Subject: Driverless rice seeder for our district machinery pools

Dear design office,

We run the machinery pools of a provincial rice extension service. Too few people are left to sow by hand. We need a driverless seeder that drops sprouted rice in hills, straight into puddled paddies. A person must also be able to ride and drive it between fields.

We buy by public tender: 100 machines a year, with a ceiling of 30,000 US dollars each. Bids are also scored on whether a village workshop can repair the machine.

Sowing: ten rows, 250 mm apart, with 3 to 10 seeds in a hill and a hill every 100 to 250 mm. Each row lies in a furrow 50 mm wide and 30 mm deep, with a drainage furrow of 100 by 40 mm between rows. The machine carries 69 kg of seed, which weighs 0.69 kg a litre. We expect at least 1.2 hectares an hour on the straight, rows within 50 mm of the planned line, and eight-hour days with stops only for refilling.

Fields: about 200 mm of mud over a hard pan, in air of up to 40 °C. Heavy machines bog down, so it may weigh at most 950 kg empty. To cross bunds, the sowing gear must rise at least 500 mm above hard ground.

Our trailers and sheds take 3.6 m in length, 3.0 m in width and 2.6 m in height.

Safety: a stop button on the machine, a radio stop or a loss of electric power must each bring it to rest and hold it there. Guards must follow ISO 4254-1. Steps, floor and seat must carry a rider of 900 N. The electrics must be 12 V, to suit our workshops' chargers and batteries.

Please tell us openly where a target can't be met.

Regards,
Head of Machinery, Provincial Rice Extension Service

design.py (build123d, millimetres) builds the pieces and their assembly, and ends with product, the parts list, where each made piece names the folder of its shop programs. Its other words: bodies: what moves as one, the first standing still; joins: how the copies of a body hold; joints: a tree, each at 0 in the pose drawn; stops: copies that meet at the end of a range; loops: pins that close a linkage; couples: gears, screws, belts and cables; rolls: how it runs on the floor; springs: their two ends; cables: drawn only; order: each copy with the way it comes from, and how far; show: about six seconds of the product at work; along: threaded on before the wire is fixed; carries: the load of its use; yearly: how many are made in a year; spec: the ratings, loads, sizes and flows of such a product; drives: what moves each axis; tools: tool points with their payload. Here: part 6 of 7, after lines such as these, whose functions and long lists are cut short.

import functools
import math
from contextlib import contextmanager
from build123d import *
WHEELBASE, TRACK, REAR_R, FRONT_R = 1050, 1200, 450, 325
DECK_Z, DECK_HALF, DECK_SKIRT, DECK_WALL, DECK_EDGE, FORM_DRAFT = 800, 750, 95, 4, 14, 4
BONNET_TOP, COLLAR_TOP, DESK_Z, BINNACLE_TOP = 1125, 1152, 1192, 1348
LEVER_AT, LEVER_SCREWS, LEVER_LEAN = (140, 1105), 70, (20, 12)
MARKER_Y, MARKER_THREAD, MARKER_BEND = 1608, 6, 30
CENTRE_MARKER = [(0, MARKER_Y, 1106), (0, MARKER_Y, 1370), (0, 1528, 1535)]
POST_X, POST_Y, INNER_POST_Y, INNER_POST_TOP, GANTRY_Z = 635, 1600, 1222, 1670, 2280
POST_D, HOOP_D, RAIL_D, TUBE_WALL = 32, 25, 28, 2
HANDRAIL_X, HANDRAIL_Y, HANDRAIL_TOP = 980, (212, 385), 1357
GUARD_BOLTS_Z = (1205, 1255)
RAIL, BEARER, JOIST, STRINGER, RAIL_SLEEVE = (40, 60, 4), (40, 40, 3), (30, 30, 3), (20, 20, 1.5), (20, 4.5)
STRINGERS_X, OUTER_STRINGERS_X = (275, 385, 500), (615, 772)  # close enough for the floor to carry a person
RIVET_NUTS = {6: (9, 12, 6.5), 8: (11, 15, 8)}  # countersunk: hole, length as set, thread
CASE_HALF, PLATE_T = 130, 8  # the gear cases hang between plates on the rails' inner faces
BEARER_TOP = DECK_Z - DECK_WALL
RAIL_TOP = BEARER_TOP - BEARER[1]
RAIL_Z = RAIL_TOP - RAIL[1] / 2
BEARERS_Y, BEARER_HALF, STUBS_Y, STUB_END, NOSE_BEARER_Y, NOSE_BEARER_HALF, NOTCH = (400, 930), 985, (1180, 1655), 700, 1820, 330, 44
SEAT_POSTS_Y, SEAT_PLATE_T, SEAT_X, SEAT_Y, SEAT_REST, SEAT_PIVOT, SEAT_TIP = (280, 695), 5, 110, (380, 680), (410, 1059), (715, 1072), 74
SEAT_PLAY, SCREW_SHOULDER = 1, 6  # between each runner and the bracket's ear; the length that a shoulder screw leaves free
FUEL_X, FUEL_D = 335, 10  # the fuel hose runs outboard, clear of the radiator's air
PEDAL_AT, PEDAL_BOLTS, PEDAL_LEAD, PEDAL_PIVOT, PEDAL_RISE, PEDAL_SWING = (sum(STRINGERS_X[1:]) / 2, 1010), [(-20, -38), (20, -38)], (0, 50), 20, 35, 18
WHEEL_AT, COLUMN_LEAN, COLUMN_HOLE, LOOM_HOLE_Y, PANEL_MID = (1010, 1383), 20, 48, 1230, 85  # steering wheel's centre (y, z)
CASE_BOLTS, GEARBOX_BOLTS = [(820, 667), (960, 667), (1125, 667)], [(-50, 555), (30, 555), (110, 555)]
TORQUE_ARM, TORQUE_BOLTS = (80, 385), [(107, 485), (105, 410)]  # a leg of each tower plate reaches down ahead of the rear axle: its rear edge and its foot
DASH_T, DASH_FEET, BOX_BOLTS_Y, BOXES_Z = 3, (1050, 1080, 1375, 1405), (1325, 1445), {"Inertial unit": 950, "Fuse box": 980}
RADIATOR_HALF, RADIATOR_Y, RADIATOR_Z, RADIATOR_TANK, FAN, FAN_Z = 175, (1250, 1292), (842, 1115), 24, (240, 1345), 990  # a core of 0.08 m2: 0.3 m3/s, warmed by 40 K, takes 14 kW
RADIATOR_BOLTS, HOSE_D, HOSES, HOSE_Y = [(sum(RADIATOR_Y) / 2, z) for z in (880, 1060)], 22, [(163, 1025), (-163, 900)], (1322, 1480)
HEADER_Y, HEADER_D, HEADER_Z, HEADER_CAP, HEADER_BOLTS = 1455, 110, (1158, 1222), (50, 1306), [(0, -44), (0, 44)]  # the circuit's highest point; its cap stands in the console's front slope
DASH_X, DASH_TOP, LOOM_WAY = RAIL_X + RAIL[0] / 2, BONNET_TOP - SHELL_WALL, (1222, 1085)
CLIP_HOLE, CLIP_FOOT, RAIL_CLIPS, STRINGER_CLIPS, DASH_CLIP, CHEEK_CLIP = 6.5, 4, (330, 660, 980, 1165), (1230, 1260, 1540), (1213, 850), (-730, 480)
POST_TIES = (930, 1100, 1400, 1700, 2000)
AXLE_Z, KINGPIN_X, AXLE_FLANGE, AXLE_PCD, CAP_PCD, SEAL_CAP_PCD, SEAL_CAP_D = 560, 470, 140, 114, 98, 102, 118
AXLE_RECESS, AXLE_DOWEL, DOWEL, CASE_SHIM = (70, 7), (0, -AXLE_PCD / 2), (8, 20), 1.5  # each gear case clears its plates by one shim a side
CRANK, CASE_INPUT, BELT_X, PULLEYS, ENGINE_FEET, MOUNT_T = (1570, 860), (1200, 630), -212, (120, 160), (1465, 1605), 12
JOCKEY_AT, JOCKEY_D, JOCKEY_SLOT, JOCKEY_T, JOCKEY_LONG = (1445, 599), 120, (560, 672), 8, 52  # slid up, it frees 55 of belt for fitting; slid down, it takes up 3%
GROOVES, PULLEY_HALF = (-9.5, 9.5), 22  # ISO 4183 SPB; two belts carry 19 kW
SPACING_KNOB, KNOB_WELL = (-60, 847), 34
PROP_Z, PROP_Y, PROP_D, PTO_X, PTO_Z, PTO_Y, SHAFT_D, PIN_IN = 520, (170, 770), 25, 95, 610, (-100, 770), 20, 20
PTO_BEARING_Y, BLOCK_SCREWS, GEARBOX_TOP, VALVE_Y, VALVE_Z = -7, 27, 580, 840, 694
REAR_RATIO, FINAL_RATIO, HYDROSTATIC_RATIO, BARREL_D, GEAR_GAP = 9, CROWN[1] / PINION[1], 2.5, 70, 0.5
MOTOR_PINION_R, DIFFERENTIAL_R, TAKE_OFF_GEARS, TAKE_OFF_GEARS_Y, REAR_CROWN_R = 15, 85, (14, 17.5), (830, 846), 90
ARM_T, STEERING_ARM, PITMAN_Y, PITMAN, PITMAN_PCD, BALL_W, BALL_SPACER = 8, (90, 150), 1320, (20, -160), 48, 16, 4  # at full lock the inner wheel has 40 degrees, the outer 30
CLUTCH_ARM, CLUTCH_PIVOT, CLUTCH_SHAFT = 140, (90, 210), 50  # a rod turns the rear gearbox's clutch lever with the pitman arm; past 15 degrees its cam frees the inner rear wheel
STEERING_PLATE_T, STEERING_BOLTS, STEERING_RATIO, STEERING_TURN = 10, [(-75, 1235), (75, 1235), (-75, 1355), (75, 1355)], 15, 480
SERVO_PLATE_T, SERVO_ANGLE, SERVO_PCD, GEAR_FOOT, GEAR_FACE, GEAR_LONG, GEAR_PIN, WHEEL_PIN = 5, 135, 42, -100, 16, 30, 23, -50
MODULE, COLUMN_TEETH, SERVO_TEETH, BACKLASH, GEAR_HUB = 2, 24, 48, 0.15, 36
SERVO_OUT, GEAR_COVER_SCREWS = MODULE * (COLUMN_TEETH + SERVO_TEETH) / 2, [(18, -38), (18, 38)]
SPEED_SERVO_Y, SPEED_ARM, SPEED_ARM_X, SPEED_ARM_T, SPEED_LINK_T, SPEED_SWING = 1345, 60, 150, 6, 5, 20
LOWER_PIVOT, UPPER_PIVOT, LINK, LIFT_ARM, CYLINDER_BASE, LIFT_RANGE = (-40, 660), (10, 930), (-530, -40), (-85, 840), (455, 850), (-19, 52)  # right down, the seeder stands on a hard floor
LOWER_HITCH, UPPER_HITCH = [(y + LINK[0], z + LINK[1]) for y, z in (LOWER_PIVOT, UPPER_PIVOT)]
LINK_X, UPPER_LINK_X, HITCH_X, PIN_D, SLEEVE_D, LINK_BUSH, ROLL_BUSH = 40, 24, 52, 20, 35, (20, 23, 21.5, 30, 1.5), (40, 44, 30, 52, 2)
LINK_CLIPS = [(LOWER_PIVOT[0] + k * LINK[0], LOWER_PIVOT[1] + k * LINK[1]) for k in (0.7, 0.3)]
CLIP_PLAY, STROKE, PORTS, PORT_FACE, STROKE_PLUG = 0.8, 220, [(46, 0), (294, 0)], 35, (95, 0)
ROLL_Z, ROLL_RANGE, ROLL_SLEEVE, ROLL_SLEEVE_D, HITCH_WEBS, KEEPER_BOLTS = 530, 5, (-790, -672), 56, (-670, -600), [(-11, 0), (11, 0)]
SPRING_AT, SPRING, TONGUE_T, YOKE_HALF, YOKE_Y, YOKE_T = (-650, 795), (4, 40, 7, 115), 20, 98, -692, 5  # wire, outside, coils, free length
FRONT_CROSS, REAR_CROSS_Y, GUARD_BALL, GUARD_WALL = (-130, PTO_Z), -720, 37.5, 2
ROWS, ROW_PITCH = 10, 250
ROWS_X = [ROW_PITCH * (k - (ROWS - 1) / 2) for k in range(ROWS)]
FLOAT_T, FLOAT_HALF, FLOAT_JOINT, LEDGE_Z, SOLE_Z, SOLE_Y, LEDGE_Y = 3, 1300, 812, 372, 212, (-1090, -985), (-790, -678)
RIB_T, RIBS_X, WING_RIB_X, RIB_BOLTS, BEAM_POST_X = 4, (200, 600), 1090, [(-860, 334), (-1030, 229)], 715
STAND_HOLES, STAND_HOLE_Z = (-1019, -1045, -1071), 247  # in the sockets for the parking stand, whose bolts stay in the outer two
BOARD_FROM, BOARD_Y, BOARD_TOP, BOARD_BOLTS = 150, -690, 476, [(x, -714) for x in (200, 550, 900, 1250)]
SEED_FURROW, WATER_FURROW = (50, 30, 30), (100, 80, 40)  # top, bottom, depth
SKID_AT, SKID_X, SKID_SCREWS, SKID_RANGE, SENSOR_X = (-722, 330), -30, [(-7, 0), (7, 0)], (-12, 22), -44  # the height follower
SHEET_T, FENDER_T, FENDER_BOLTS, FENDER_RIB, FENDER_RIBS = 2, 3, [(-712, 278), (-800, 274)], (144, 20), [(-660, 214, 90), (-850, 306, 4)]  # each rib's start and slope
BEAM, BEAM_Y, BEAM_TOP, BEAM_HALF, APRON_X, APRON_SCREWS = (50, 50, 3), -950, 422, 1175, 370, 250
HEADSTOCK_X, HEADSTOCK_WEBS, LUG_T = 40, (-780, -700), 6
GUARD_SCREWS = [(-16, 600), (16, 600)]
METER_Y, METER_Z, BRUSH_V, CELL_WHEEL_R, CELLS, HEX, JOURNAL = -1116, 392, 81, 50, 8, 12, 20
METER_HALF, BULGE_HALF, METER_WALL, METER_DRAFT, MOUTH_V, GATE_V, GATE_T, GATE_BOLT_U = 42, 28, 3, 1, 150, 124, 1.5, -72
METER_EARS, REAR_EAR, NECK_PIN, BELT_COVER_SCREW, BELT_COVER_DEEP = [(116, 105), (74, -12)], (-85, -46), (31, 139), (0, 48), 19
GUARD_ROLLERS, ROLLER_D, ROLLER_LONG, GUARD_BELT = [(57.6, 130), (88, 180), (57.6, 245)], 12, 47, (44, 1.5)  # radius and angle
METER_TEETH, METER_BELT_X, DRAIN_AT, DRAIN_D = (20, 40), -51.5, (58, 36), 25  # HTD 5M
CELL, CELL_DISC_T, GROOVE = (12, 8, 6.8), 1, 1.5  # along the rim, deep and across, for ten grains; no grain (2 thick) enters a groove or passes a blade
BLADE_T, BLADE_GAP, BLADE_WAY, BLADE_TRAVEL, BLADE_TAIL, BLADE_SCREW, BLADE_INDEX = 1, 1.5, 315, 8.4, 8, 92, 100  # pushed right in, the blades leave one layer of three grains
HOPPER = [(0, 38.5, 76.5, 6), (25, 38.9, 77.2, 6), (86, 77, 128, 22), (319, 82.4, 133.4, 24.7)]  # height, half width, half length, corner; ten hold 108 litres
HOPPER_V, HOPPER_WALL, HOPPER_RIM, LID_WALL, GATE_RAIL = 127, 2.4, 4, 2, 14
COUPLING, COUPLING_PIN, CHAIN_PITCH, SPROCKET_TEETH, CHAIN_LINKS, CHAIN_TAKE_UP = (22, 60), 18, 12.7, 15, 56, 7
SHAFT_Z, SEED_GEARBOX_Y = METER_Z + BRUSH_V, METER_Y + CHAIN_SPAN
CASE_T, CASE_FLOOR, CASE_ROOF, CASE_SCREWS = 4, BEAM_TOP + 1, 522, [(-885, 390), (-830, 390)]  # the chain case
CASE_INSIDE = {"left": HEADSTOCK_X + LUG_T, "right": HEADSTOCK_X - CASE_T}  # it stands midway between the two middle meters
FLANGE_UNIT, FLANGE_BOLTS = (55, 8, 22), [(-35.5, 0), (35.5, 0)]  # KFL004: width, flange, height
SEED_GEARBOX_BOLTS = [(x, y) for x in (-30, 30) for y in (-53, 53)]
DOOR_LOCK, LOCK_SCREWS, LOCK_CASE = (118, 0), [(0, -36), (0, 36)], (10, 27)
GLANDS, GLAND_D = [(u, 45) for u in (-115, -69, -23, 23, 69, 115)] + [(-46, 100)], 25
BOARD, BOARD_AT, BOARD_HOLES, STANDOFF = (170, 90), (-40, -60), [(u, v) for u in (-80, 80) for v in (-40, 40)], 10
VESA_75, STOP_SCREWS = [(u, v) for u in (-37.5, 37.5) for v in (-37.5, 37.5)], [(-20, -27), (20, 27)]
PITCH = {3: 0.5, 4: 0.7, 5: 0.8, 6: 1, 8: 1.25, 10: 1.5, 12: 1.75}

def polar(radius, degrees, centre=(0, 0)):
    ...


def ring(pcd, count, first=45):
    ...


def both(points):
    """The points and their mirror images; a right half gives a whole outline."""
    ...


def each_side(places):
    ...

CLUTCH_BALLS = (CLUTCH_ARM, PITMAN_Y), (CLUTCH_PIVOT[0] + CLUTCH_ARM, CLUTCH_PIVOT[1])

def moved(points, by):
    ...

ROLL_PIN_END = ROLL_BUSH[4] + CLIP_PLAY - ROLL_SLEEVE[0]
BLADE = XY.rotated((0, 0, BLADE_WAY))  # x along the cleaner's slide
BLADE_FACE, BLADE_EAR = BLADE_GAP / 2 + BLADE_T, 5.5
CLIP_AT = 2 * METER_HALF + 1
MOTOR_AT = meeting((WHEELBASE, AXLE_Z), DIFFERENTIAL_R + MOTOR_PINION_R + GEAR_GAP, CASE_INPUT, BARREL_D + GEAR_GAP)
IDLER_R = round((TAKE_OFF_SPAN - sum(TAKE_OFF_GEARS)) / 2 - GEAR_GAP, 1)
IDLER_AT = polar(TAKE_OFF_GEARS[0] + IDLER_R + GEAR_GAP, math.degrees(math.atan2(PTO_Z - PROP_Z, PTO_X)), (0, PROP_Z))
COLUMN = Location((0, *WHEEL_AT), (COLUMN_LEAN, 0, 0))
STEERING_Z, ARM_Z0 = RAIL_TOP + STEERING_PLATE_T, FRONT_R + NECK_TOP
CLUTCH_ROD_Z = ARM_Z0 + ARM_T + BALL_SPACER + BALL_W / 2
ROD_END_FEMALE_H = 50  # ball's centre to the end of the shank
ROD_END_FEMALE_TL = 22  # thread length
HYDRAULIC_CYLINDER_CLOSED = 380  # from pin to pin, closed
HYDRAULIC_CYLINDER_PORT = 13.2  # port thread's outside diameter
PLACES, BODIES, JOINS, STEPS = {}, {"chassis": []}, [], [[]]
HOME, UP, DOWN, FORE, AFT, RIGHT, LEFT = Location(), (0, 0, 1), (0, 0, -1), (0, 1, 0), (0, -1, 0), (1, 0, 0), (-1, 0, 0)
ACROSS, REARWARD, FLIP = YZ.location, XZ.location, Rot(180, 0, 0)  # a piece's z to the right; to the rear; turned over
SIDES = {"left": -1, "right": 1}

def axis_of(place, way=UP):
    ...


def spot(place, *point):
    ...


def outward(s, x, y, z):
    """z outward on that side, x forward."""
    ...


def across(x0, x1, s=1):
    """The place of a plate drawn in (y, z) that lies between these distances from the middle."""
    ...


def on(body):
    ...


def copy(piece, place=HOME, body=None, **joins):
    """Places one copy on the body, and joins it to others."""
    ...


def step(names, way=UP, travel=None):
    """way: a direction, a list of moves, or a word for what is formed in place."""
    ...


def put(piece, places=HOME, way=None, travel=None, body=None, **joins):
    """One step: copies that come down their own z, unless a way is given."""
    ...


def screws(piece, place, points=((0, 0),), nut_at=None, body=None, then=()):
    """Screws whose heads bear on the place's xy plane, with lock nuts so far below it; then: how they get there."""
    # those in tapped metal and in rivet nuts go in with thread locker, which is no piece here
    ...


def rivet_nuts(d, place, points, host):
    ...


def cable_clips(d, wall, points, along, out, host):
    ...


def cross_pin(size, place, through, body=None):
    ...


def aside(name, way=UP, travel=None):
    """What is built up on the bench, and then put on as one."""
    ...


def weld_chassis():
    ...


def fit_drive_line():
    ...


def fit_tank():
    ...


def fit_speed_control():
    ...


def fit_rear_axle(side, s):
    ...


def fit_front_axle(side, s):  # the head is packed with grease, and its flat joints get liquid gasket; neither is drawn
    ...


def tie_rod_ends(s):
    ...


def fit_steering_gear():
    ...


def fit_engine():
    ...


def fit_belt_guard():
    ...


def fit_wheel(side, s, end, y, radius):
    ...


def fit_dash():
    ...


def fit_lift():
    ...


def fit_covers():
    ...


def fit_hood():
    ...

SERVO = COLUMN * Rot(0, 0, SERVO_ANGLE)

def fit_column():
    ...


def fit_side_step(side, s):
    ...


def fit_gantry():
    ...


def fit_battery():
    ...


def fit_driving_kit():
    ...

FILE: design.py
def fit_steps():
    fit_side_step("left", -1)
    with aside("guard rail", RIGHT, 260):
        rail = put("Guard rail")
        put("Handrail sleeve", [Pos(x, HANDRAIL_Y[0] + RAIL_D, z) * REARWARD for x in each_side([HANDRAIL_X]) for z in GUARD_BOLTS_Z], travel=35, weld=rail)
    fit_side_step("right", 1)
    screws("Bolt M6x65", Pos(0, HANDRAIL_Y[0] - RAIL_D / 2, 0) * REARWARD, both([(HANDRAIL_X, z) for z in GUARD_BOLTS_Z]), nut_at=2 * RAIL_D)


def weld_formers(panel, start, end):
    for name, places, deep in (("Seed", ROWS_X, SEED_FURROW[2]), ("Water", [x + ROW_PITCH / 2 for x in ROWS_X[:-1]], WATER_FURROW[2])):
        put(f"{name} furrow former", [Pos(x, SOLE_Y[0] + 2, SOLE_Z - FLOAT_T - deep) for x in places if start < x < end], DOWN, weld=panel)


def weld_float():
    centre = put("Float centre")
    weld_formers(centre, -FLOAT_JOINT, FLOAT_JOINT)
    put("Float rib", [across(x - RIB_T, x, s) for s in SIDES.values() for x in (*RIBS_X, FLOAT_JOINT)], UP, weld=centre)
    posts = put("Beam post", [Pos(x, BEAM_Y, 0) for x in each_side([BEAM_POST_X])], weld=centre)
    put("Float socket", [Pos(x, 0, SOLE_Z + BEAM[1] / 2) * Rot(0, 0, 90) for x in each_side([BEAM_POST_X])], weld=centre)
    webs = [put(name, Pos(0, y + PLATE_T, 0) * REARWARD, UP, weld=centre) for name, y in zip(("Headstock rear", "Headstock front"), HEADSTOCK_WEBS)]
    sleeve = put("Roll sleeve", Pos(0, sum(ROLL_SLEEVE) / 2, ROLL_Z) * REARWARD, travel=130, weld=webs)
    cheeks = put("Headstock cheek", [across(HEADSTOCK_X, HEADSTOCK_X + LUG_T, s) for s in SIDES.values()], UP, 600, weld=[centre, *webs])
    yoke = put("Spring yoke", Pos(0, YOKE_Y, 0), FORE, weld=webs[1])
    for s in SIDES.values():
        put("Spring peg", outward(s, -YOKE_HALF, *SPRING_AT), travel=20, weld=yoke)
    beam = put("Meter beam", Pos(0, BEAM_Y, BEAM_TOP - BEAM[1] / 2), weld=[*posts, *cheeks])
    put("Meter lug", [Pos(x + METER_HALF, METER_Y, METER_Z) * ACROSS for x in ROWS_X], UP, weld=beam)
    put("Gearbox plate", Pos(PTO_X, SEED_GEARBOX_Y, BEAM_TOP), weld=[beam, cheeks[1]])
    put("Sensor lug", Pos(SENSOR_X, *SKID_AT) * ACROSS, DOWN, weld=centre)
    for y, turn_over in zip(ROLL_SLEEVE, (HOME, FLIP)):
        put("Roll bush", Pos(0, y, ROLL_Z) * REARWARD * turn_over, travel=35, press=sleeve)


def fit_wing(side, s):
    for face in (-1, 1):
        screws("Bolt M6x16", outward(face, face * s * BEAM_POST_X + BEAM[0] / 2, 0, STAND_HOLE_Z), [(y, 0) for y in STAND_HOLES[::2]], nut_at=BEAM[2], then=[(0, -260, 0)])
    with aside(f"{side} wing", (s, 0, 0)):
        wing = put("Float wing", Pos(s * (FLOAT_JOINT + FLOAT_HALF) / 2, 0, 0))
        weld_formers(wing, *sorted((s * FLOAT_JOINT, s * FLOAT_HALF)))
        put("Float rib", [across(x, x + RIB_T, s) for x in (FLOAT_JOINT, WING_RIB_X)], UP, weld=wing)
        put("Float end", across(FLOAT_HALF, FLOAT_HALF + RIB_T, s), (s, 0, 0), weld=wing)
    for y, z in RIB_BOLTS:
        screws("Bolt M8x20", outward(s, FLOAT_JOINT + RIB_T, y, z), nut_at=2 * RIB_T, then=[(0, 0, 20), (0, -260, 0)])
    with aside(f"{side} fender", (s, 0, 0)):
        guard = put(f"Fender {side}", Pos(s * (FLOAT_HALF + RIB_T), 0, 0) * ACROSS)
        ribs = [Plane((s * (FLOAT_HALF + RIB_T + FENDER_T), y, z), (0, *polar(1, slope)), (0, *polar(s, slope - 90))).offset(-FENDER_T / 2).location for y, z, slope in FENDER_RIBS]
        put("Fender rib", ribs, (s, 0, 0), weld=guard)
    for y, z in FENDER_BOLTS:
        screws("Bolt M10x20", outward(s, FLOAT_HALF + RIB_T + FENDER_T, y, z), nut_at=RIB_T + FENDER_T)
    put("Splash board", Pos(s * (BOARD_FROM + FLOAT_HALF) / 2, 0, 0))
    screws("Bolt M6x16", Pos(0, 0, LEDGE_Z + FLOAT_T), [(s * x, y) for x, y in BOARD_BOLTS], nut_at=2 * FLOAT_T)
    apron = Plane((s * APRON_X, BEAM_Y + BEAM[0] / 2, BEAM_TOP - BEAM[1] / 2), LEFT, FORE).location
    rivet_nuts(6, apron, both([(APRON_SCREWS, 0)]), "Meter beam-1")
    put("Apron", apron, travel=15)
    screws("Bolt M6x16", apron * Pos(0, 0, SHEET_T), both([(APRON_SCREWS, 0)]))


def fit_height_follower():
    sensor, hub = outward(-1, -SENSOR_X, *SKID_AT), Pos(SKID_X, *SKID_AT) * ACROSS
    step([copy("Height sensor", sensor), copy("Height sensor hub", hub, "height skid")], LEFT, 30)
    screws("Button screw M4x16", sensor * Pos(0, 0, 4), both([(32, 0)]), nut_at=4 + RIB_T)
    put("Height skid", hub, travel=20, body="height skid")
    screws("Button screw M4x12", hub * Pos(0, 0, SHEET_T), SKID_SCREWS, body="height skid")


def build_meter(row, at):
    """Built up on its right half, from the left."""
    wheel, brush, blade = f"cell wheel {row}", at * Pos(0, BRUSH_V, 0), at * BLADE.location
    put("Emptying plug", at * Pos(*DRAIN_AT, METER_HALF), travel=10, snap=put("Meter right", at))
    put("Cell wheel half", at, LEFT, body=wheel)
    put("Cell axle", at, LEFT, body=wheel)
    with aside(f"cleaner {row}", LEFT):
        spacer = put("Cleaner spacer", blade * Pos(0, 0, -BLADE_GAP / 2))
        for z, way in ((BLADE_GAP / 2, RIGHT), (-BLADE_FACE, LEFT)):
            put("Cell cleaner", blade * Pos(0, 0, z), way, weld=spacer)
        put("Cell disc", at * Pos(0, 0, -CELL_DISC_T / 2), axis_of(blade, LEFT), 100, wheel)
    put("Cell wheel half", at * FLIP, LEFT, body=wheel)
    put("Brush", brush, LEFT, 100, "meter shaft")
    put("Guard roller", [at * Pos(*polar(*r), -ROLLER_LONG / 2) for r in GUARD_ROLLERS], LEFT)
    put("Guard belt", at, LEFT)
    put("Hopper", Pos(at.position + Vector(0, NECK_PIN[0], HOPPER_V)), LEFT, 100)
    put("Meter left", at, LEFT)
    screws("Tapping screw 4.2x19", at * Pos(*REAR_EAR, -10) * FLIP)
    screws("Button screw M4x16", blade * Pos(BLADE_SCREW, 0, -BLADE_FACE) * FLIP)
    put("Wing nut M4", blade * Pos(BLADE_SCREW, 0, BLADE_EAR), travel=10)
    pin = at * Pos(*NECK_PIN, -METER_HALF) * FLIP
    put("R-clip", pin * Pos(0, 0, -CLIP_AT), AFT, 25, f"hopper pin {row}", snap=put("Hopper pin", pin, travel=95, body=f"hopper pin {row}"))
    shaft = put("Meter shaft", brush, LEFT, 180, "meter shaft")
    put("Cell pulley", at * Pos(0, 0, METER_BELT_X), LEFT, body=wheel)
    put("Brush pulley", brush * Pos(0, 0, METER_BELT_X), LEFT, 90, "meter shaft")
    put("Meter belt", at * Pos(0, 0, METER_BELT_X), LEFT, 90)
    put("Belt cover", at * Pos(0, 0, -METER_HALF) * Rot(0, 180, 0), LEFT, 90)
    screws("Tapping screw 4.2x16", at * Pos(*BELT_COVER_SCREW, -METER_HALF - BELT_COVER_DEEP) * FLIP)
    put("Flow gate", Pos(at.position + Vector(0, 0, GATE_V)), AFT, 160)
    return shaft


def sprocket_hub(name, piece, place, body):
    with aside(name, LEFT):
        put("Sprocket", place, LEFT, body=body, weld=put(piece, place, body=body))


def fit_case_side(side, slide):
    s, inside = SIDES[side], CASE_INSIDE[side]
    seat = outward(s, inside + CASE_T, METER_Y, SHAFT_Z)
    with aside(f"{side} case side", [(-slide, 0, 0), (0, 0, 250)]):
        put(f"Chain case {side}", across(inside, inside + CASE_T, s))
        step([copy("Flange bearing", seat), copy("Bearing insert", seat, "meter shaft")], (s, 0, 0), 30)
        screws("Cap screw M8x25", seat * Pos(0, 0, FLANGE_UNIT[1]), FLANGE_BOLTS, nut_at=FLANGE_UNIT[1] + CASE_T)
    for at in CASE_SCREWS:
        screws("Bolt M8x20", outward(s, inside + CASE_T + LUG_T * (s > 0), *at), nut_at=LUG_T + CASE_T)


def fit_chain_drive():
    gearbox, output, line = Pos(PTO_X, SEED_GEARBOX_Y, SHAFT_Z), *[Pos(0, y, SHAFT_Z) * ACROSS for y in (SEED_GEARBOX_Y, METER_Y)]
    step([copy("Seed gearbox", gearbox), copy("Seed gearbox input", gearbox * REARWARD * FLIP, "gearbox input"), copy("Seed gearbox output", output, "gearbox output")], UP, 200)
    screws("Cap screw M8x30", Pos(PTO_X, SEED_GEARBOX_Y, BEAM_TOP + LUG_T + 11), SEED_GEARBOX_BOLTS, nut_at=11 + LUG_T)
    fit_case_side("right", 72)
    sprocket_hub("drive sprocket", "Coupling", output * Rot(0, 0, 180), "gearbox output")
    for x in each_side([COUPLING_PIN]):
        coupling_pin(x, SEED_GEARBOX_Y, "Seed gearbox output-1", "gearbox output")
    sprocket_hub("driven sprocket", "Sprocket hub", line, "meter shaft")
    put("Chain", line, "opened")
    fit_case_side("left", 26.5)


def coupling_pin(x, y, shaft, body):
    cross_pin("4x20", Pos(x, y, SHAFT_Z), shaft, body)


def fit_meters():
    for row, x in enumerate(reversed(ROWS_X), 1):
        at, gap = Pos(x, METER_Y, METER_Z) * ACROSS, x - ROW_PITCH / 2
        with aside(f"meter {row}", [(-75, 0, 0), (0, -250, 0)]):
            shaft = build_meter(row, at)
        for ear in METER_EARS:
            screws("Bolt M6x90", at * Pos(*ear, -METER_HALF) * FLIP, then=[(-25, 0, 0), (0, -250, 0)])
        if row > 1:
            coupling_pin(x + ROW_PITCH / 2 - COUPLING_PIN, METER_Y, shaft, "meter shaft")
        if row < ROWS:
            if gap:
                put("Coupling", Pos(gap, METER_Y, SHAFT_Z) * ACROSS, LEFT, 35, "meter shaft")
            else:
                fit_chain_drive()
            coupling_pin(gap + COUPLING_PIN, METER_Y, shaft, "meter shaft")
    rail = Pos(0, METER_Y + GATE_BOLT_U, METER_Z + GATE_V + GATE_T + GATE_RAIL / 2)
    put("Gate rail", [rail * Pos(x, 0, 0) for x in each_side([ROWS_X[2]])], AFT)
    screws("Bolt M5x30", rail * Pos(0, 0, GATE_RAIL / 2), [(x, 0) for x in ROWS_X], nut_at=GATE_RAIL + GATE_T + 4)
    for row, x in enumerate(reversed(ROWS_X), 1):
        put("Hopper lid", Pos(x, METER_Y + NECK_PIN[0], METER_Z + HOPPER_V + HOPPER[-1][0]), snap=f"Hopper-{row}")


CROSSES = Vector(PTO_X, *FRONT_CROSS), Vector(PTO_X, REAR_CROSS_Y, SHAFT_Z)
SHAFT_LINE = (CROSSES[1] - CROSSES[0]).normalized()
SHAFT_SQUARE = SHAFT_LINE.cross(Vector(RIGHT))


def fit_seeder():
    front, rear = CROSSES
    halves = [("Shaft yoke", "Yoke guard", Plane(front, RIGHT, FORE), "take-off"), ("Outer tube", "Outer guard", Plane(front, SHAFT_SQUARE, SHAFT_LINE), "outer tube"),
              ("Inner shaft", "Inner guard", Plane(rear, SHAFT_SQUARE, -SHAFT_LINE), "inner shaft"), ("Shaft yoke", "Yoke guard", Plane(rear, RIGHT, AFT), "gearbox input")]
    step([copy(piece, plane.location, body) for *pieces, plane, body in halves for piece in pieces]
         + [copy("Shaft cross", Plane(at, RIGHT, SHAFT_LINE).location, body) for at, body in ((front, "front cross"), (rear, "rear cross"))], AFT, 50)
    on("seeder")
    with aside("seeder", AFT, 200):
        weld_float()
        for side, s in SIDES.items():
            fit_wing(side, s)
        fit_height_follower()
        fit_meters()
    on("hitch")
    keeper = Pos(0, -ROLL_PIN_END, ROLL_Z) * REARWARD
    put("Roll keeper", keeper, [(0, -3, 0), (0, 0, 120)])
    screws("Lock bolt M8x20", keeper * Pos(0, 0, PLATE_T), KEEPER_BOLTS)
    put("Roll spring", [outward(s, TONGUE_T / 2, *SPRING_AT) for s in SIDES.values()], UP)
    on("seeder")
    with aside("chain guard", AFT, 420):
        put("Chain case floor", Pos(0, 0, CASE_FLOOR), DOWN, weld=put("Chain guard"))
    screws("Bolt M6x10", Pos(0, HEADSTOCK_WEBS[0] - SHEET_T, 0) * REARWARD, GUARD_SCREWS)
    on("chassis")
    put("Spring pin 6x36", outward(1, PTO_X, PTO_Y[0] + PIN_IN, PTO_Z), [(-64, 0, 0), (0, -80, 0), (0, 0, -300)], body="take-off", press="Take-off shaft-1")
    cross_pin("6x36", outward(1, PTO_X, REAR_CROSS_Y - 30 - PIN_IN, SHAFT_Z), "Seed gearbox input-1", "gearbox input")


def clip_frame():
    under, between = BEARER_TOP - STRINGER[1], STRINGERS_X[1]
    for k, (s, d, under_floor, on_rail) in enumerate(((-1, 9, STRINGER_CLIPS[::2], RAIL_CLIPS), (1, 12, STRINGER_CLIPS[:2], RAIL_CLIPS[-1:])), 1):
        cable_clips(d, STRINGER[2], [(s * between, y, under) for y in under_floor], RIGHT, DOWN, f"Front stringer-{k * len(STRINGERS_X) - 1}")
        cable_clips(5, RAIL[2], [(s * DASH_X, y, RAIL_Z) for y in on_rail], FORE, (s, 0, 0), f"Frame rail-{k}")
        cable_clips(5, DASH_T, [(s * (DASH_X + DASH_T), *DASH_CLIP)], UP, (s, 0, 0), f"Dash side-{k}")
    for y, bearer in ((BEARERS_Y[1], "Bearer-2"), (STUBS_Y[0], "Stub bearer-3")):
        cable_clips(FUEL_D, BEARER[2], [(FUEL_X, y, RAIL_TOP)], FORE, DOWN, bearer)


def clip_cables():
    for y, levels, tube in ((POST_Y, POST_TIES, "Gantry-1"), (INNER_POST_Y, POST_TIES[:2], "Inner post-2")):
        put("Cable tie", [Pos(POST_X, y, z) for z in levels], "tied", tie=tube)
    on("lower link")
    cable_clips(5, PLATE_T, [(-LINK_X - PLATE_T, *at) for at in LINK_CLIPS], (0, *LINK), LEFT, "Lower link-1")
    on("seeder")
    cable_clips(5, LUG_T, [(-HEADSTOCK_X - LUG_T, *CHEEK_CLIP)], UP, LEFT, "Headstock cheek-1")
    on("chassis")


def lay_out():
    weld_chassis()
    fit_tank()
    fit_drive_line()
    fit_speed_control()
    for side, s in SIDES.items():
        fit_rear_axle(side, s)
        fit_front_axle(side, s)
    fit_steering_gear()
    fit_engine()
    fit_dash()
    clip_frame()
    fit_belt_guard()
    fit_lift()
    for side, s in SIDES.items():
        fit_wheel(side, s, "Rear", 0, REAR_R)
        fit_wheel(side, s, "Front", WHEELBASE, FRONT_R)
    fit_covers()
    fit_column()
    fit_hood()
    fit_steps()
    fit_gantry()
    fit_driving_kit()
    fit_seeder()
    clip_cables()
    fit_battery()


# ======================================================================== product

BLACK, WHITE, TEAL, DARK_TEAL, GREEN, GREY, ZINC = "#1d1f22 paint", "#eeeeea paint", "#35545f paint", "#1c2a31 paint", "#6fae4a paint", "#55585a paint", "zinc steel"
S235, S355, C45, CRMO, IRON = "mild steel S235", "structural steel S355", "steel C45", "alloy steel 42CrMo4", "cast iron"


def made(material, finish, *names, **more):
    return {name: {"folder": name.lower().replace(" ", "_").replace("-", "_"), "material": material, "finish": finish, **more} for name in names}


def unit(bought, material, finish, grams, **more):
    """The pieces of something that is sold as one, each with its mass."""
    return {name: {"bought": bought, "material": material, "finish": finish, "grams": g, **more} for name, g in grams.items()}


def threads(d, place, points=((0, 0),), deep=12, male=False, pitch=None):
    return [{"male": male, "d": d, "pitch": pitch or PITCH[d], "from": spot(place, *p, 0), "to": spot(place, *p, -deep)} for p in points]


def case_threads(bolts, axle):
    faces = ((CASE_HALF - CASE_SHIM, 24, bolts), (CASE_HALF, 22, moved(ring(AXLE_PCD, 4), axle)))
    return [t for s in (-1, 1) for x, deep, points in faces for p in points for t in threads(12, outward(s, x, *p), deep=deep)]

def list_pieces():
    pieces = {
        **made(S235, BLACK, "Rail sleeve", "Seat plate", "Case hanger", "Steering plate", "Speed servo plate", "Dash side", "Dash plate", "Console post", "Column post", "Column flange", "Pedal plate", "Hood catch", "Seat bracket", "Head cap",
               "Servo plate", "Battery tray", "Battery strap", "Marker clamp", "Spring peg", "Display plate", "Belt guard", "Tank cradle"),
        **made(S355, BLACK, "Frame rail", "Bearer", "Stub bearer", "Nose bearer", "Footwell bearer", "Main stringer", "Middle stringer", "Front stringer", "Rear joist", "Front joist", "Joist tie", "Seat post",
               "Jockey plate", "Column tube", "Display arm", "Tower plate", "Cylinder lug", "Cylinder boss", "Lower link", "Link web", "Upper link", "Long sleeve", "Short sleeve", "Hitch side", "Hitch web",
               "Roll pin", "Tongue web", "Spring tongue", "Steering arm", "Pitman arm"),
        **made("spring steel", BLACK, "Marker arm", "Marker rod"),
        **made(CRMO, BLACK, "Centre marker"),
        **made(S235, GREY, "Platform stay"),
        **made(S355, "#4a4336 paint", "Rear rim", "Front rim", "Rear spoke", "Front spoke", "Rear disc", "Front disc"),
        **made("rubber NR", "#2e2a23 rubber", "Rear tyre", "Front tyre"),
        **made(S355, WHITE, "Gantry", "Inner post", "Hoop rail", "Side tread", "Upper tread", "Tread strut", "Handrail", "Guard rail", "Hanging step", "Gantry sleeve", "Knob sleeve", "Handrail sleeve"),
        **made(S235, WHITE, "Gantry foot", "Foot fascia", "Hoop pad", "Marker socket", "Antenna plate", "Antenna leg", "Cabinet rail"),
        **made("steel DC01", "#dcdcd4 paint", "Cabinet", "Cabinet door"),
        **made(IRON, BLACK, "Front axle housing", "Rear axle housing", "Knuckle", "Knuckle cover"),
        **made(C45, BLACK, "Wheel hub", "Kingpin sleeve", "Seal cap"),
        **made(CRMO, "blackened steel", "Half shaft", "Front wheel shaft", "Rear wheel shaft"),
        **made(C45, ZINC, "Propeller shaft", "Take-off shaft", "Column shaft", "Long pin", "Short pin", "Cylinder pin", "Tie rod", "Clutch rod", "Meter shaft", "Cell axle"),
        **made(C45, "blackened steel", "Column gear", "Servo gear"),
        **made(S235, ZINC, "Hub washer", "Speed arm", "Speed link", "Coupling", "Sprocket hub", "Pin flag", "Roll keeper"),
        **made("aluminium 6061-T6", "aluminium", "Bearing block"),
        **made("phosphor bronze", "bronze", "Swivel bush", "Column bush"),
        **made("spring steel", "blackened steel", "Roll spring"),
        **made("stainless steel 304", "stainless steel", "Flow gate", "Cell cleaner", "Cleaner spacer", "Cell disc"),
        **made("acetal (POM)", "white plastic", "Guard roller", "Cell wheel half"),
        **made("ASA", "#f0f0ec plastic", "Hood", "Console", "Main deck", "Front deck", "Platform"),
        **made("ASA", "#b3202a plastic", "Cowl", "Bonnet top"),
        **made("PA12", "black plastic", "Upper grille left", "Upper grille right", "Lower grille left", "Lower grille right", "Visor", "Gear cover"),
        **made("PA12", "#d8b020 plastic", "Marker tip"),
        **made("rubber EPDM", "black rubber", "Column boot", "Battery pad"),
        **made("rubber NBR", "black rubber", "Tank pad"),
        **made("foam", "black rubber", "Door gasket", "Bay seal", "Core seal"),  # closed-cell EPDM
        **made("FR4", "green", "Control board"),
        **made(S235, TEAL, "Float centre", "Float wing", "Float rib", "Float end", "Fender left", "Fender right", "Fender rib", "Seed furrow former", "Water furrow former", "Headstock cheek",
               "Headstock front", "Headstock rear", "Roll sleeve", "Spring yoke", "Sensor lug", "Height skid"),
        **made(S235, DARK_TEAL, "Splash board", "Meter lug", "Gearbox plate"),
        **made(S355, DARK_TEAL, "Meter beam", "Beam post", "Float socket"),
        **made("aluminium 6061-T6", GREEN, "Gate rail"),
        **made(S235, GREEN, "Chain guard", "Chain case floor", "Chain case left", "Chain case right", "Apron"),
        **made("PA6-GF30", "#5fa82c plastic", "Meter left", "Meter right", "Belt cover"),
        **made("PP", "#74b427 plastic", "Hopper"),
        **made("PP", "#8fd158 plastic", "Hopper lid"),
        **unit("water-cooled twin petrol engine 620 cc, 14.7 kW at 3600 rpm, 44 N m, governed, 12 V starter, 30 A charging coil, fuel pump and solenoid, shielded silencer with tailpipe", "aluminium", GREY,
               {"Engine": 58000, "Crankshaft": 430}),
        **unit("hydrostatic transaxle gearbox 15 kW with differential, relief valves set for 1800 N m at the wheels, neutral switch, a spring-applied wet brake and a bypass that one 12 V 12 W valve holds off, "
               "140 bar lift pump, ports for an oil cooler, and a take-off with five change gears, 12 V clutch and slip clutch", "cast iron", BLACK,
               {"Transmission": 66000, "Input shaft": 1850, "Swash shaft": 120, "Motor shaft": 1700, "Differential": 8500, "Side gear": 430, "Propeller socket": 1650, "Idler gear": 900, "Take-off socket": 940,
                "Spacing knob": 380}),
        **unit("rear axle reducer gearbox 9:1 with splined sockets and two spring-loaded wet side clutches, of which a cam lever frees one past 15 degrees either way at 25 N m, 2000 N m", "cast iron", BLACK,
               {"Rear gearbox": 41000, "Clutch lever": 500, "Rear pinion": 1400, "Rear crown wheel": 8500, "Side clutch": 850}),
        **unit("straight mitre gear, module 4, 18 teeth, case hardened, splined bore with ground pilot", "hardened steel", "steel", {"Mitre gear": 460}),
        **unit("straight bevel pinion shaft, module 3.5, 14 teeth, case hardened, splined end", "hardened steel", "steel", {"Kingpin pinion": 790}),
        **unit("straight bevel wheel, module 3.5, 40 teeth, case hardened, splined bore", "hardened steel", "steel", {"Crown wheel": 1800}),
        **unit("bevel reducer gearbox 2:1, 40 N m, 12 mm hexagon output", "aluminium", "aluminium", {"Seed gearbox": 2300, "Seed gearbox input": 230, "Seed gearbox output": 250}),
        **unit("steering reducer gearbox 15:1, 20 degree angle drive, end stops at 34 degrees, 400 N m", "cast iron", BLACK, {"Steering gearbox": 11000, "Steering input": 200, "Pitman shaft": 2900}),
        **unit("planetary servo motor 12 V 150 W, 36 N m, 30 rpm, with encoder and CAN driver, IP67, round shaft", "steel", BLACK, {"Steering servo": 1300, "Steering servo shaft": 140}),
        **unit("planetary servo motor 12 V 30 W, 12 N m, 15 rpm, with absolute encoder and CAN driver, IP67, square shaft", "steel", BLACK, {"Speed servo": 1100, "Speed servo shaft": 100}),
        **unit("single-acting pull hydraulic cylinder 40/25 x 220, eye ends for 20 mm pins, 180 bar, with built-in stroke sensor 12 V, CAN", "steel", BLACK, {"Cylinder barrel": 2750, "Cylinder rod": 1660}),
        **unit("telescopic cardan shaft with full plastic guard, 60 N m, 40 degrees, yokes bored 20", "steel", BLACK,
               {"Shaft yoke": 320, "Shaft cross": 90, "Outer tube": 1550, "Inner shaft": 1300, "Yoke guard": 30, "Outer guard": 110, "Inner guard": 80}),
        **unit("female rod end M12, right-hand, bore 12, 19 kN", "steel", ZINC, {"Rod end": 81, "Rod end ball": 26}),
        **unit("control lever with friction detent and 5 V position sensor", "PA6", "#d9d4cc plastic", {"Lever base": 120, "Lever": 130}),
        **unit("floor pedal with return spring, end stops and parking latch, 5 V position sensor and 5 A break contact, IP67", "aluminium", BLACK, {"Pedal base": 300, "Brake pedal": 350}),
        **unit("12 inch display computer 12 V 18 W, CAN, 4G modem, IP65, VESA 75", "aluminium", "black plastic", {"Display": 1500, "Display glass": 120}),
        **unit("emergency stop station 68 x 68, 60 mm head, 2 NC, IP65", "ABS", "#d8c070 plastic", {"Stop box": 125, "Stop button": 25}),
        **unit("V-pulley SPB 120, two grooves, bore 20 keyed", "cast iron", "blackened steel", {"Engine pulley": 2200}),
        **unit("V-pulley SPB 160, two grooves, bore 20 keyed", "cast iron", "blackened steel", {"Input pulley": 3200}),
        **unit("cogged V-belt XPB 1400, matched", "rubber", "black rubber", {"Drive belt": 255}, flexible=True),
        **unit("sealed self-aligning flange bearing KFL004, bore 20, with set screws", "steel", ZINC, {"Flange bearing": 130, "Bearing insert": 50}),
        **unit("plate sprocket 08B-1, 15 teeth, bore 22, weldable", "mild steel S235", ZINC, {"Sprocket": 130}),
        **unit(f"roller chain 08B-1, simplex, {CHAIN_LINKS} pitches", "steel", "blackened steel", {"Chain": 495}),
        **unit("timing pulley HTD 5M, 20 teeth, 12 mm hexagon bore", "acetal", "black plastic", {"Brush pulley": 12}),
        **unit("timing pulley HTD 5M, 40 teeth, 12 mm hexagon bore", "acetal", "black plastic", {"Cell pulley": 50}),
        **unit("timing belt HTD 315-5M-9", "rubber", "black rubber", {"Meter belt": 11}, flexible=True),
        **unit("endless flat rubber belt 44 x 1.5", "rubber", "black rubber", {"Guard belt": 24}, flexible=True),
        **unit("nylon roller brush 61 x 77, acetal hub, 12 mm hexagon bore", "PA6", "black plastic", {"Brush": 80}),
        **unit("half of a two-piece rubber engine mount 38 x 12, spigot 22, steel core for M10", "rubber", "black rubber", {"Engine mount": 35}),
        **unit("steering wheel 380 mm, three spokes, bore 20", "steel", "black plastic", {"Steering wheel": 1600}),
        **unit("pan seat on runners", "steel", "#26282a plastic", {"Seat": 8500}),
        **unit("fuel tank 10 L with cap and tap", "HDPE", "black plastic", {"Fuel tank": 1800}),
        **unit("cross-flow radiator 15 kW, core 300 x 270 x 42, with vent stub, 2 kW oil cooler and shrouded 12 V 120 W fan, 1200 m3/h", "aluminium", BLACK, {"Radiator": 5900}),
        **unit("coolant header tank 0.5 L with level mark, 0.9 bar pressure cap and two M6 inserts", "PA6-GF30", "black plastic", {"Header tank": 280}),
        **unit("rubber washer 6.4 x 20 x 3", "rubber EPDM", "black rubber", {"Radiator washer": 1}),
        **unit("proportional three-way raising valve, pump and ram to tank without current, 12 V 18 W, 210 bar", "steel", ZINC, {"Lift valve": 1100}),
        **unit("proportional seat valve, normally closed, with free reverse flow and hand shut-off, 4 L/min, port-mounted G 1/4, 12 V 18 W, 210 bar", "steel", ZINC, {"Lowering valve": 750}),
        **unit("absolute magnetic shaft encoder 12 V, CAN, IP67", "aluminium", "aluminium", {"Steering encoder": 130}),
        **unit("inertial unit 9 to 36 V, CAN, IP67", "aluminium", "aluminium", {"Inertial unit": 250}),
        **unit("sealed fuse and junction box 12 V, 60 A main fuse, self-resetting breakers, ignition relay", "PA6", "black plastic", {"Fuse box": 400}),
        **unit("two-antenna RTK satellite receiver, 12 V 6 W, CAN", "aluminium", "aluminium", {"Receiver": 700}),
        **unit("power relay 12 V 70 A, normally open", "PA6", "black plastic", {"Stop relay": 45}),
        **unit("instrument panel 12 V with key switch", "ABS", "#a9abad plastic", {"Instrument panel": 350}),
        **unit("lead-acid battery 12 V 45 Ah, JIS B24", "PP", "black plastic", {"Battery": 12500}),
        **unit("satellite survey antenna 152 mm, 5/8-11 UNC", "ASA", "white plastic", {"Antenna": 400}),
        **unit("hexagon bolt 5/8-11 UNC x 7/8", "steel", ZINC, {"Antenna bolt": 70}),
        **unit(f"shoulder screw 8 x {SCREW_SHOULDER}, M6", "steel", "blackened steel", {"Shoulder screw": 8}),
        **unit("thick washer DIN 6340 M8", "steel", ZINC, {"Pulley washer": 6}),
        **unit("large washer ISO 7093 M6", "steel", ZINC, {"Large washer": 3}),
        **unit("hooded breather filter G 1/4", "steel", ZINC, {"Breather": 30}),
        **unit("spacer sleeve 12.2 x 17 x 4", "steel", ZINC, {"Ball spacer": 3}),
        **unit("spacer sleeve 8.4 x 16 x 3", "steel", ZINC, {"Seat spacer": 3}),
        **unit("spacer sleeve 8.4 x 14 x 6", "steel", ZINC, {"Tank sleeve": 5}),
        **unit("filler neck grommet 58 for a 70 hole in 8 plate, nbr", "rubber NBR", "black rubber", {"Neck grommet": 28}),
        **unit("multi-lip cassette mud seal 55 x 72 x 12, nbr", "rubber NBR", "black rubber", {"Shaft seal": 45}),
        **unit("hardened and ground seal sleeve 45 x 55 x 15", "hardened steel", "steel", {"Seal sleeve": 92}),
        **unit("V-ring seal VA-70, nbr", "rubber NBR", "black rubber", {"V-ring": 8}),
        **unit("support washer DIN 988 S 60 x 75 x 3", "hardened steel", "steel", {"Swivel washer": 37}),
        **unit("ground spacer sleeve 25.2 x 31 x 73, picked for 0.05 of end play", "steel", "steel", {"Bearing spacer": 147}),
        **unit("solid shim washer 13 x 32 x 1.5, picked to the gap in steps of 0.1", "steel", ZINC, {"Case shim": 8}),
        **unit("dowel pin ISO 8734 8 m6 x 20", "hardened steel", "steel", {"Dowel": 8}),
        **unit("diamond locating pin, head 8 d7 x 8 with 2 mm lands, shank 8 m6 x 12", "hardened steel", "steel", {"Diamond pin": 7}),
        **unit("pull-out dowel pin ISO 8735 12 m6 x 30", "hardened steel", "steel", {"Case dowel": 25}),
        **unit("grease nipple DIN 71412 A M6", "steel", ZINC, {"Grease nipple": 3}),
        **unit("flanged plain bush 20 x 23 x 21.5, flange 30, plastic", "acetal", "grey plastic", {"Link bush": 4}),
        **unit("flanged plain bush 40 x 44 x 30, flange 52, plastic", "acetal", "grey plastic", {"Roll bush": 13}),
        **unit("cable gland M25 x 1.5 with slit seal for ready-made leads, IP66", "PA6", "black plastic", {"Cable gland": 16}),
        **unit("gland lock nut M25 x 1.5", "PA6", "black plastic", {"Gland nut": 3}),
        **unit("saddle washer for 32 mm tube", "PA6", "black plastic", {"Tube saddle": 12}),
        **unit("ribbed tube plug 32 x 2", "LDPE", "white plastic", {"Tube plug 32": 5}),
        **unit("ribbed tube plug 25 x 2", "LDPE", "white plastic", {"Tube plug 25": 3}),
        **unit("star knob 56, M8 x 45", "PA6", "black plastic", {"Star knob": 60}),
        **unit("idler V-pulley SPB 120, two grooves, on sealed ball bearings, hub bored 10", "steel", ZINC, {"Jockey hub": 150, "Jockey pulley": 2100}),
        **unit("magnetic angle sensor 12 V, CAN, IP69K, with bearing, return spring and end stops", "aluminium", "aluminium", {"Height sensor": 120, "Height sensor hub": 30}),
        **unit("radio stop receiver 12 V, IP67, safety contact 10 A", "PA6", "black plastic", {"Radio stop": 150}),
        **unit("flush cabinet lock with gasket, IP65", "zinc", "chrome", {"Door lock": 130}),
        **unit("battery clamp with 200 A fuse and cover", "PA6", "#a3201c plastic", {"Fused clamp": 150}),
        **unit("battery clamp with cover", "PA6", "black plastic", {"Earth clamp": 70}),
        **unit("bonded seal 8.7 x 14 x 1, steel with nbr lip", "steel", ZINC, {"Bonded seal": 1}),
        **unit("closed-end blind rivet nut M4, reduced head", "steel", ZINC, {"Closed rivet nut": 2}),
        **unit("closed clinch standoff M3, 10 high", "steel", ZINC, {"Standoff": 1}),
        **unit("headed pin 6 x 90, cross hole 2 at 85", "steel", ZINC, {"Hopper pin": 21}),
        **unit("spring cotter R-clip, wire 1.6", "spring steel", ZINC, {"R-clip": 1}),
        **unit("blanking grommet for a 25 hole in 3 sheet", "rubber EPDM", "black rubber", {"Emptying plug": 4}),
        **unit("cable tie 200 x 4.8", "PA6", "black plastic", {"Cable tie": 1}, flexible=True),
    }
    standards = {"Bolt": "ISO4017", "Cap screw": "ISO4762", "Button screw": "ISO7380", "Set screw": "ISO4026", "Tapping screw": "TAPPING", "Lock nut": "ISO10511", "Thin nut": "ISO4035",
                 "Wing nut": "DIN315", "Clinch stud": "STUD", "O-ring": "ORING", "Inner ring": "BEARING", "Outer ring": "BEARING"}
    others = {"Spring pin": "slotted spring pin ISO 8752", "Circlip": "shaft circlip DIN 471", "Key": "parallel key DIN 6885 A", "Gear shim": "shim ring DIN 988, picked for the backlash,"}
    for name in PLACES:
        kind, _, size = name.rpartition(" ")
        if kind in standards:
            pieces[name] = {"bought": f"{standards[kind]} {size}"}
        if kind in others:
            pieces[name] = {"bought": f"{others[kind]} {size.replace('x', ' x ')}", "material": C45 if kind == "Key" else "spring steel", "finish": "blackened steel", "flexible": kind == "Circlip"}
        if kind == "Lock bolt":
            d, long = map(int, size[1:].split("x"))
            pieces[name] = {"bought": f"self-locking serrated flange bolt DIN 6921 {size}, 10.9", "material": "steel", "finish": ZINC, "threads": threads(d, HOME, deep=long, male=True)}
        if kind == "Grommet":
            pieces[name] = {"bought": f"rubber grommet for a {size} hole in 3 sheet", "material": "rubber EPDM", "finish": "black rubber"}
        if kind == "Cable clip":
            pieces[name] = {"bought": "push-mount cable clip for a {} lead on a {} wall".format(*size.split("x")), "material": "PA6", "finish": "black plastic", "flexible": True}
    for d, (_, long, thread) in RIVET_NUTS.items():
        pieces[f"Rivet nut M{d}"] = {"bought": f"knurled blind rivet nut M{d}, countersunk", "material": "steel", "finish": ZINC, "threads": threads(d, Pos(0, 0, thread - long), deep=thread)}
    pieces |= unit("taper roller bearing 32005 X, 25 x 47 x 15", "bearing steel", "steel", {"Inner ring 32005": 75, "Outer ring 32005": 37})
    pieces |= unit("ball bearing 6209-2RS, 45 x 85 x 19", "bearing steel", "steel", {"Inner ring 6209": 150, "Outer ring 6209": 270})
    for name, finish in {"Cylinder rod": "chrome", "Display glass": "#93a3b3 plastic", "Stop button": "#d0202c plastic", "Lever": "#c9a890 plastic"}.items():
        pieces[name]["finish"] = finish
    for name in ("Crankshaft", "Input shaft", "Swash shaft", "Motor shaft", "Differential", "Side gear", "Propeller socket", "Idler gear", "Take-off socket", "Rear pinion", "Rear crown wheel",
                 "Spacing knob", "Side clutch", "Clutch lever", "Steering input", "Pitman shaft", "Seed gearbox input", "Seed gearbox output"):
        pieces[name] |= {"material": "hardened steel", "finish": "steel"}
    for name in ("Yoke guard", "Outer guard", "Inner guard"):
        pieces[name] |= {"material": "HDPE", "finish": "black plastic"}
    pulley_end, arm_end = threads(8, Pos(0, 0, PULLEY_HALF - 1 - BELT_X), deep=18), threads(6, Pos(0, 0, SPEED_ARM_X + SPEED_ARM_T - 0.5), deep=15.5)
    for name, listed in {
        "Transmission": case_threads(CASE_BOLTS, (WHEELBASE, AXLE_Z)) + threads(6, Pos(70, VALVE_Y, VALVE_Z), [(0, -30), (0, 30)], 14),
        "Rear gearbox": case_threads(GEARBOX_BOLTS + TORQUE_BOLTS, (0, REAR_R)) + threads(6, Pos(PTO_X, PTO_BEARING_Y - 3, GEARBOX_TOP), both([(BLOCK_SCREWS, 0)]), 15),
        "Grease nipple": threads(6, HOME, deep=5.5, male=True), "Radiator": [t for s in (-1, 1) for at in RADIATOR_BOLTS for t in threads(6, outward(s, RADIATOR_HALF, *at))],
        "Header tank": threads(6, Pos(0, 0, DASH_TOP) * FLIP, HEADER_BOLTS, 15),
        "Crankshaft": pulley_end, "Input shaft": pulley_end, "Swash shaft": arm_end, "Speed servo shaft": arm_end,
        "Steering servo": threads(5, HOME, ring(SERVO_PCD, 4)), "Speed servo": threads(5, HOME, ring(SERVO_PCD, 4)),
        "Steering gearbox": threads(4, Pos(0, PITMAN_Y, STEERING_Z + 70), both([(32, 0)])),
        "Rod end": threads(12, Pos(0, 0, -ROD_END_FEMALE_H) * FLIP, deep=ROD_END_FEMALE_TL), "Pitman shaft": threads(8, Pos(0, 0, ARM_T) * FLIP, ring(PITMAN_PCD, 4), 14),
        "Cylinder barrel": threads(HYDRAULIC_CYLINDER_PORT, Pos(0, 0, PORT_FACE), PORTS, pitch=1.337),
        **dict.fromkeys(("Breather", "Lowering valve"), threads(HYDRAULIC_CYLINDER_PORT, HOME, deep=10, male=True, pitch=1.337)),
        "Centre marker": threads(MARKER_THREAD, Pos(CENTRE_MARKER[0]) * FLIP, deep=20, male=True), "Dash plate": threads(MARKER_THREAD, Pos(0, MARKER_Y, DASH_T), deep=DASH_T),
        "Seat": [t for s in (-1, 1) for at in (SEAT_REST, SEAT_PIVOT) for t in threads(6, outward(s, SEAT_X, *at), deep=24)],
        "Standoff": threads(3, Pos(0, 0, STANDOFF), deep=6), "Closed rivet nut": threads(4, Pos(0, 0, -4), deep=8), "Height sensor hub": threads(4, HOME, SKID_SCREWS),
        "Display": threads(4, FLIP, VESA_75, 10), "Door lock": threads(4, FLIP, LOCK_SCREWS, 5.5), "Stop box": threads(4, HOME, STOP_SCREWS, -10),
        "Antenna": threads(15.9, FLIP, deep=21, pitch=2.309), "Antenna bolt": threads(15.9, HOME, deep=22, male=True, pitch=2.309),
        "Shoulder screw": threads(6, Pos(0, 0, -SCREW_SHOULDER), deep=6, male=True), "Star knob": threads(8, HOME, deep=45, male=True),
        "Cable gland": threads(GLAND_D, HOME, deep=9, male=True, pitch=1.5), "Gland nut": threads(GLAND_D, FLIP, deep=6, pitch=1.5),
    }.items():
        pieces[name]["threads"] = listed
    return pieces


def hinge(name, base, at, axis, span=None, moves=None, **more):
    return {"name": name, "type": "hinge", "on": base, "moves": moves or name, "at": list(at), "axis": list(axis), **({"range": list(span)} if span else {}), **more}


def geared(follows, drive, ratio, *between):
    return {"follows": follows, "drive": drive, "ratio": ratio, "between": list(between), "unit": True}


def list_joints():
    ram, long = Vector(0, *LIFT_ARM) - Vector(0, *CYLINDER_BASE), math.dist(LIFT_ARM, CYLINDER_BASE)
    joints = [
        hinge("crankshaft", "chassis", (BELT_X, *CRANK), LEFT),
        hinge("transmission input", "chassis", (BELT_X, *CASE_INPUT), LEFT),
        hinge("jockey", "chassis", (BELT_X, *JOCKEY_AT), LEFT),
        hinge("oil motor", "chassis", (0, *MOTOR_AT), RIGHT),
        hinge("differential", "chassis", (0, WHEELBASE, AXLE_Z), LEFT),
        hinge("take-off idler", "chassis", (IDLER_AT[0], TAKE_OFF_GEARS_Y[0], IDLER_AT[1]), AFT),
        hinge("rear crown wheel", "chassis", (0, 0, REAR_R), LEFT),
        hinge("propeller shaft", "chassis", (0, PROP_Y[1], PROP_Z), FORE),
        hinge("hill spacing", "chassis", (*SPACING_KNOB, DECK_Z), UP, (-60, 60), "spacing knob", holds_by=["Transmission-1", "Spacing knob-1"]),  # five detents, 100 to 250 from hill to hill
        hinge("brake pedal", "chassis", (*PEDAL_AT, DECK_Z + PEDAL_PIVOT), LEFT, (0, PEDAL_SWING), holds_by=["Pedal base-1", "Brake pedal-1"]),
        hinge("seat", "chassis", (0, *SEAT_PIVOT), LEFT, (0, SEAT_TIP)),
        hinge("steering", "chassis", (0, *WHEEL_AT), axis_of(COLUMN), (-STEERING_TURN, STEERING_TURN), "steering column"),
        hinge("steering servo", "chassis", spot(SERVO, SERVO_OUT, 0, GEAR_FOOT), axis_of(COLUMN)),
        hinge("pitman arm", "chassis", (0, PITMAN_Y, ARM_Z0), UP),
        hinge("clutch rod", "pitman arm", (*CLUTCH_BALLS[0], CLUTCH_ROD_Z), UP),
        hinge("clutch lever", "chassis", (*CLUTCH_PIVOT, ARM_Z0), UP),
        hinge("speed", "chassis", (SPEED_ARM_X, SPEED_SERVO_Y, CASE_INPUT[1]), RIGHT, (-SPEED_SWING, SPEED_SWING), "speed servo"),
        hinge("swash lever", "chassis", (SPEED_ARM_X, *CASE_INPUT), RIGHT),
        hinge("speed link", "speed servo", (SPEED_ARM_X + 8, SPEED_SERVO_Y, CASE_INPUT[1] - SPEED_ARM), RIGHT),
        hinge("lift", "chassis", (0, *LOWER_PIVOT), LEFT, LIFT_RANGE, "lower link", after={"seeder roll": 0}),
        hinge("upper link", "chassis", (0, *UPPER_PIVOT), LEFT),
        hinge("hitch", "lower link", (0, *LOWER_HITCH), LEFT),
        hinge("cylinder", "chassis", (0, *CYLINDER_BASE), LEFT),
        {"name": "cylinder rod", "type": "slide", "on": "cylinder", "moves": "cylinder rod", "at": [0, *LIFT_ARM], "axis": list(ram.normalized()), "range": [HYDRAULIC_CYLINDER_CLOSED - long, HYDRAULIC_CYLINDER_CLOSED + STROKE - long]},
        hinge("seeder roll", "hitch", (0, sum(ROLL_SLEEVE) / 2, ROLL_Z), FORE, (-ROLL_RANGE, ROLL_RANGE), "seeder"),
        hinge("height skid", "seeder", (SKID_X, *SKID_AT), LEFT, SKID_RANGE, holds_by="load"),
        hinge("take-off", "chassis", (PTO_X, PTO_Y[1], PTO_Z), FORE),
        hinge("front cross", "take-off", CROSSES[0], RIGHT),
        hinge("outer tube", "front cross", CROSSES[0], SHAFT_SQUARE),
        {"name": "inner shaft", "type": "slide", "on": "outer tube", "moves": "inner shaft", "at": list(CROSSES[1]), "axis": list(SHAFT_LINE)},
        hinge("rear cross", "inner shaft", CROSSES[1], SHAFT_SQUARE),
        hinge("gearbox input", "seeder", (PTO_X, SEED_GEARBOX_Y, SHAFT_Z), FORE),
        hinge("gearbox output", "seeder", (PTO_X, SEED_GEARBOX_Y, SHAFT_Z), RIGHT),
        hinge("meter shaft", "seeder", (0, METER_Y, SHAFT_Z), RIGHT),
        *[hinge(f"cell wheel {row}", "seeder", (x, METER_Y, METER_Z), RIGHT) for row, x in enumerate(reversed(ROWS_X), 1)],
        *[hinge(f"hopper pin {row}", "seeder", (x, METER_Y + NECK_PIN[0], METER_Z + NECK_PIN[1]), RIGHT, slack=True) for row, x in enumerate(reversed(ROWS_X), 1)],
    ]
    for k, (side, s) in enumerate(SIDES.items(), 1):
        joints += [
            hinge(f"{side} rear wheel", "chassis", (s * TRACK / 2, 0, REAR_R), LEFT, after={"lift": 0, "seeder roll": 0}),
            hinge(f"{side} half shaft", "chassis", (s * CASE_HALF, WHEELBASE, AXLE_Z), LEFT),
            hinge(f"{side} kingpin shaft", "chassis", (s * KINGPIN_X, WHEELBASE, ARM_Z0), (0, 0, s)),
            hinge(f"{side} knuckle", "chassis", (s * KINGPIN_X, WHEELBASE, ARM_Z0), UP),
            hinge(f"{side} front wheel", f"{side} knuckle", (s * TRACK / 2, WHEELBASE, FRONT_R), LEFT),
            hinge(f"{side} tie rod", "pitman arm", tie_rod_ends(s)[0], UP),
            hinge(f"{side} lever", "chassis", (s * LEVER_AT[0], LEVER_AT[1], DESK_Z + 16), RIGHT, (-15, 15), holds_by=[f"Lever base-{k}", f"Lever-{k}"]),
        ]
    return joints


def list_couples():
    front = FINAL_RATIO * REAR_R / FRONT_R / REAR_RATIO
    couples = [
        geared("rear crown wheel", "right rear wheel", 1, "Rear crown wheel-1", "Side clutch-2"),
        geared("left rear wheel", "rear crown wheel", 1, "Side clutch-1", "Rear crown wheel-1"),
        geared("propeller shaft", "rear crown wheel", REAR_RATIO, "Rear pinion-1", "Rear crown wheel-1"),
        geared("differential", "propeller shaft", front, "Differential-1", "Propeller socket-1"),
        geared("oil motor", "differential", DIFFERENTIAL_R / MOTOR_PINION_R, "Motor shaft-1", "Differential-1"),
        geared("transmission input", "oil motor", HYDROSTATIC_RATIO, "Input shaft-1", "Motor shaft-1"),
        geared("take-off idler", "propeller shaft", TAKE_OFF_GEARS[0] / IDLER_R, "Idler gear-1", "Propeller socket-1"),
        geared("take-off", "take-off idler", IDLER_R / TAKE_OFF_GEARS[1], "Take-off socket-1", "Idler gear-1"),
        {"follows": "crankshaft", "drive": "transmission input", "between": ["Engine pulley-1", "Input pulley-1"], "belt": "Drive belt-1"},
        {"follows": "jockey", "drive": "transmission input", "between": ["Jockey pulley-1", "Input pulley-1"], "belt": "Drive belt-2"},
        {"follows": "steering servo", "drive": "steering", "ratio": -COLUMN_TEETH / SERVO_TEETH, "between": ["Servo gear-1", "Column gear-1"]},
        geared("pitman arm", "steering", -1 / STEERING_RATIO, "Pitman shaft-1", "Steering input-1"),
        geared("gearbox output", "gearbox input", 0.5, "Seed gearbox output-1", "Seed gearbox input-1"),
        {"follows": "meter shaft", "drive": "gearbox output", "between": ["Sprocket-2", "Sprocket-1"], "belt": "Chain-1"},
        *[{"follows": f"cell wheel {k}", "drive": "meter shaft", "between": [f"Cell pulley-{k}", f"Brush pulley-{k}"], "belt": f"Meter belt-{k}"} for k in range(1, ROWS + 1)],
    ]
    for k, side in enumerate(SIDES, 1):
        couples += [
            geared(f"{side} half shaft", "differential", 1, f"Side gear-{k}", "Differential-1"),
            {"follows": f"{side} kingpin shaft", "drive": f"{side} half shaft", "ratio": 1, "between": [f"Mitre gear-{2 * k}", f"Mitre gear-{2 * k - 1}"]},
            {"follows": f"{side} front wheel", "drive": f"{side} kingpin shaft", "ratio": 1 / FINAL_RATIO, "between": [f"Crown wheel-{k}", f"Kingpin pinion-{k}"]},
        ]
    return couples


def list_loops():
    return [
        {"between": ["speed link", "swash lever"], "at": [SPEED_ARM_X + 8, CASE_INPUT[0], CASE_INPUT[1] - SPEED_ARM], "axis": RIGHT},
        {"between": ["clutch rod", "clutch lever"], "at": [*CLUTCH_BALLS[1], CLUTCH_ROD_Z], "axis": UP},
        {"between": ["upper link", "hitch"], "at": [0, *UPPER_HITCH], "axis": RIGHT},
        {"between": ["cylinder rod", "lower link"], "at": [0, *LIFT_ARM], "axis": RIGHT},
        *[{"between": ["rear cross", "gearbox input"], "at": list(CROSSES[1] + (x, 0, 0)), "axis": RIGHT} for x in each_side([20])],
        *[{"between": [f"{side} tie rod", f"{side} knuckle"], "at": list(tie_rod_ends(s)[1]), "axis": UP} for side, s in SIDES.items()],
    ]


def lead(d, *way, finish="black rubber"):
    """A cable along straights with rounded corners; a body's name carries the corners that follow it."""
    body, corners, through = "chassis", [], []
    for item in way:
        if isinstance(item, str):
            body = item
        else:
            corners.append((body, Vector(item)))
    for (first, a), (second, b) in zip(corners, corners[1:]):
        heading, bend = (b - a).normalized(), min(7 * d, 0.45 * (b - a).length)
        for body, point in ((first, a + heading * (bend if through else 0)), (second, b - heading * (0 if b is corners[-1][1] else bend))):
            through.append([body, [round(v, 1) for v in point], [round(v, 3) for v in heading]])
    return {"d": d, "finish": finish, "through": through}
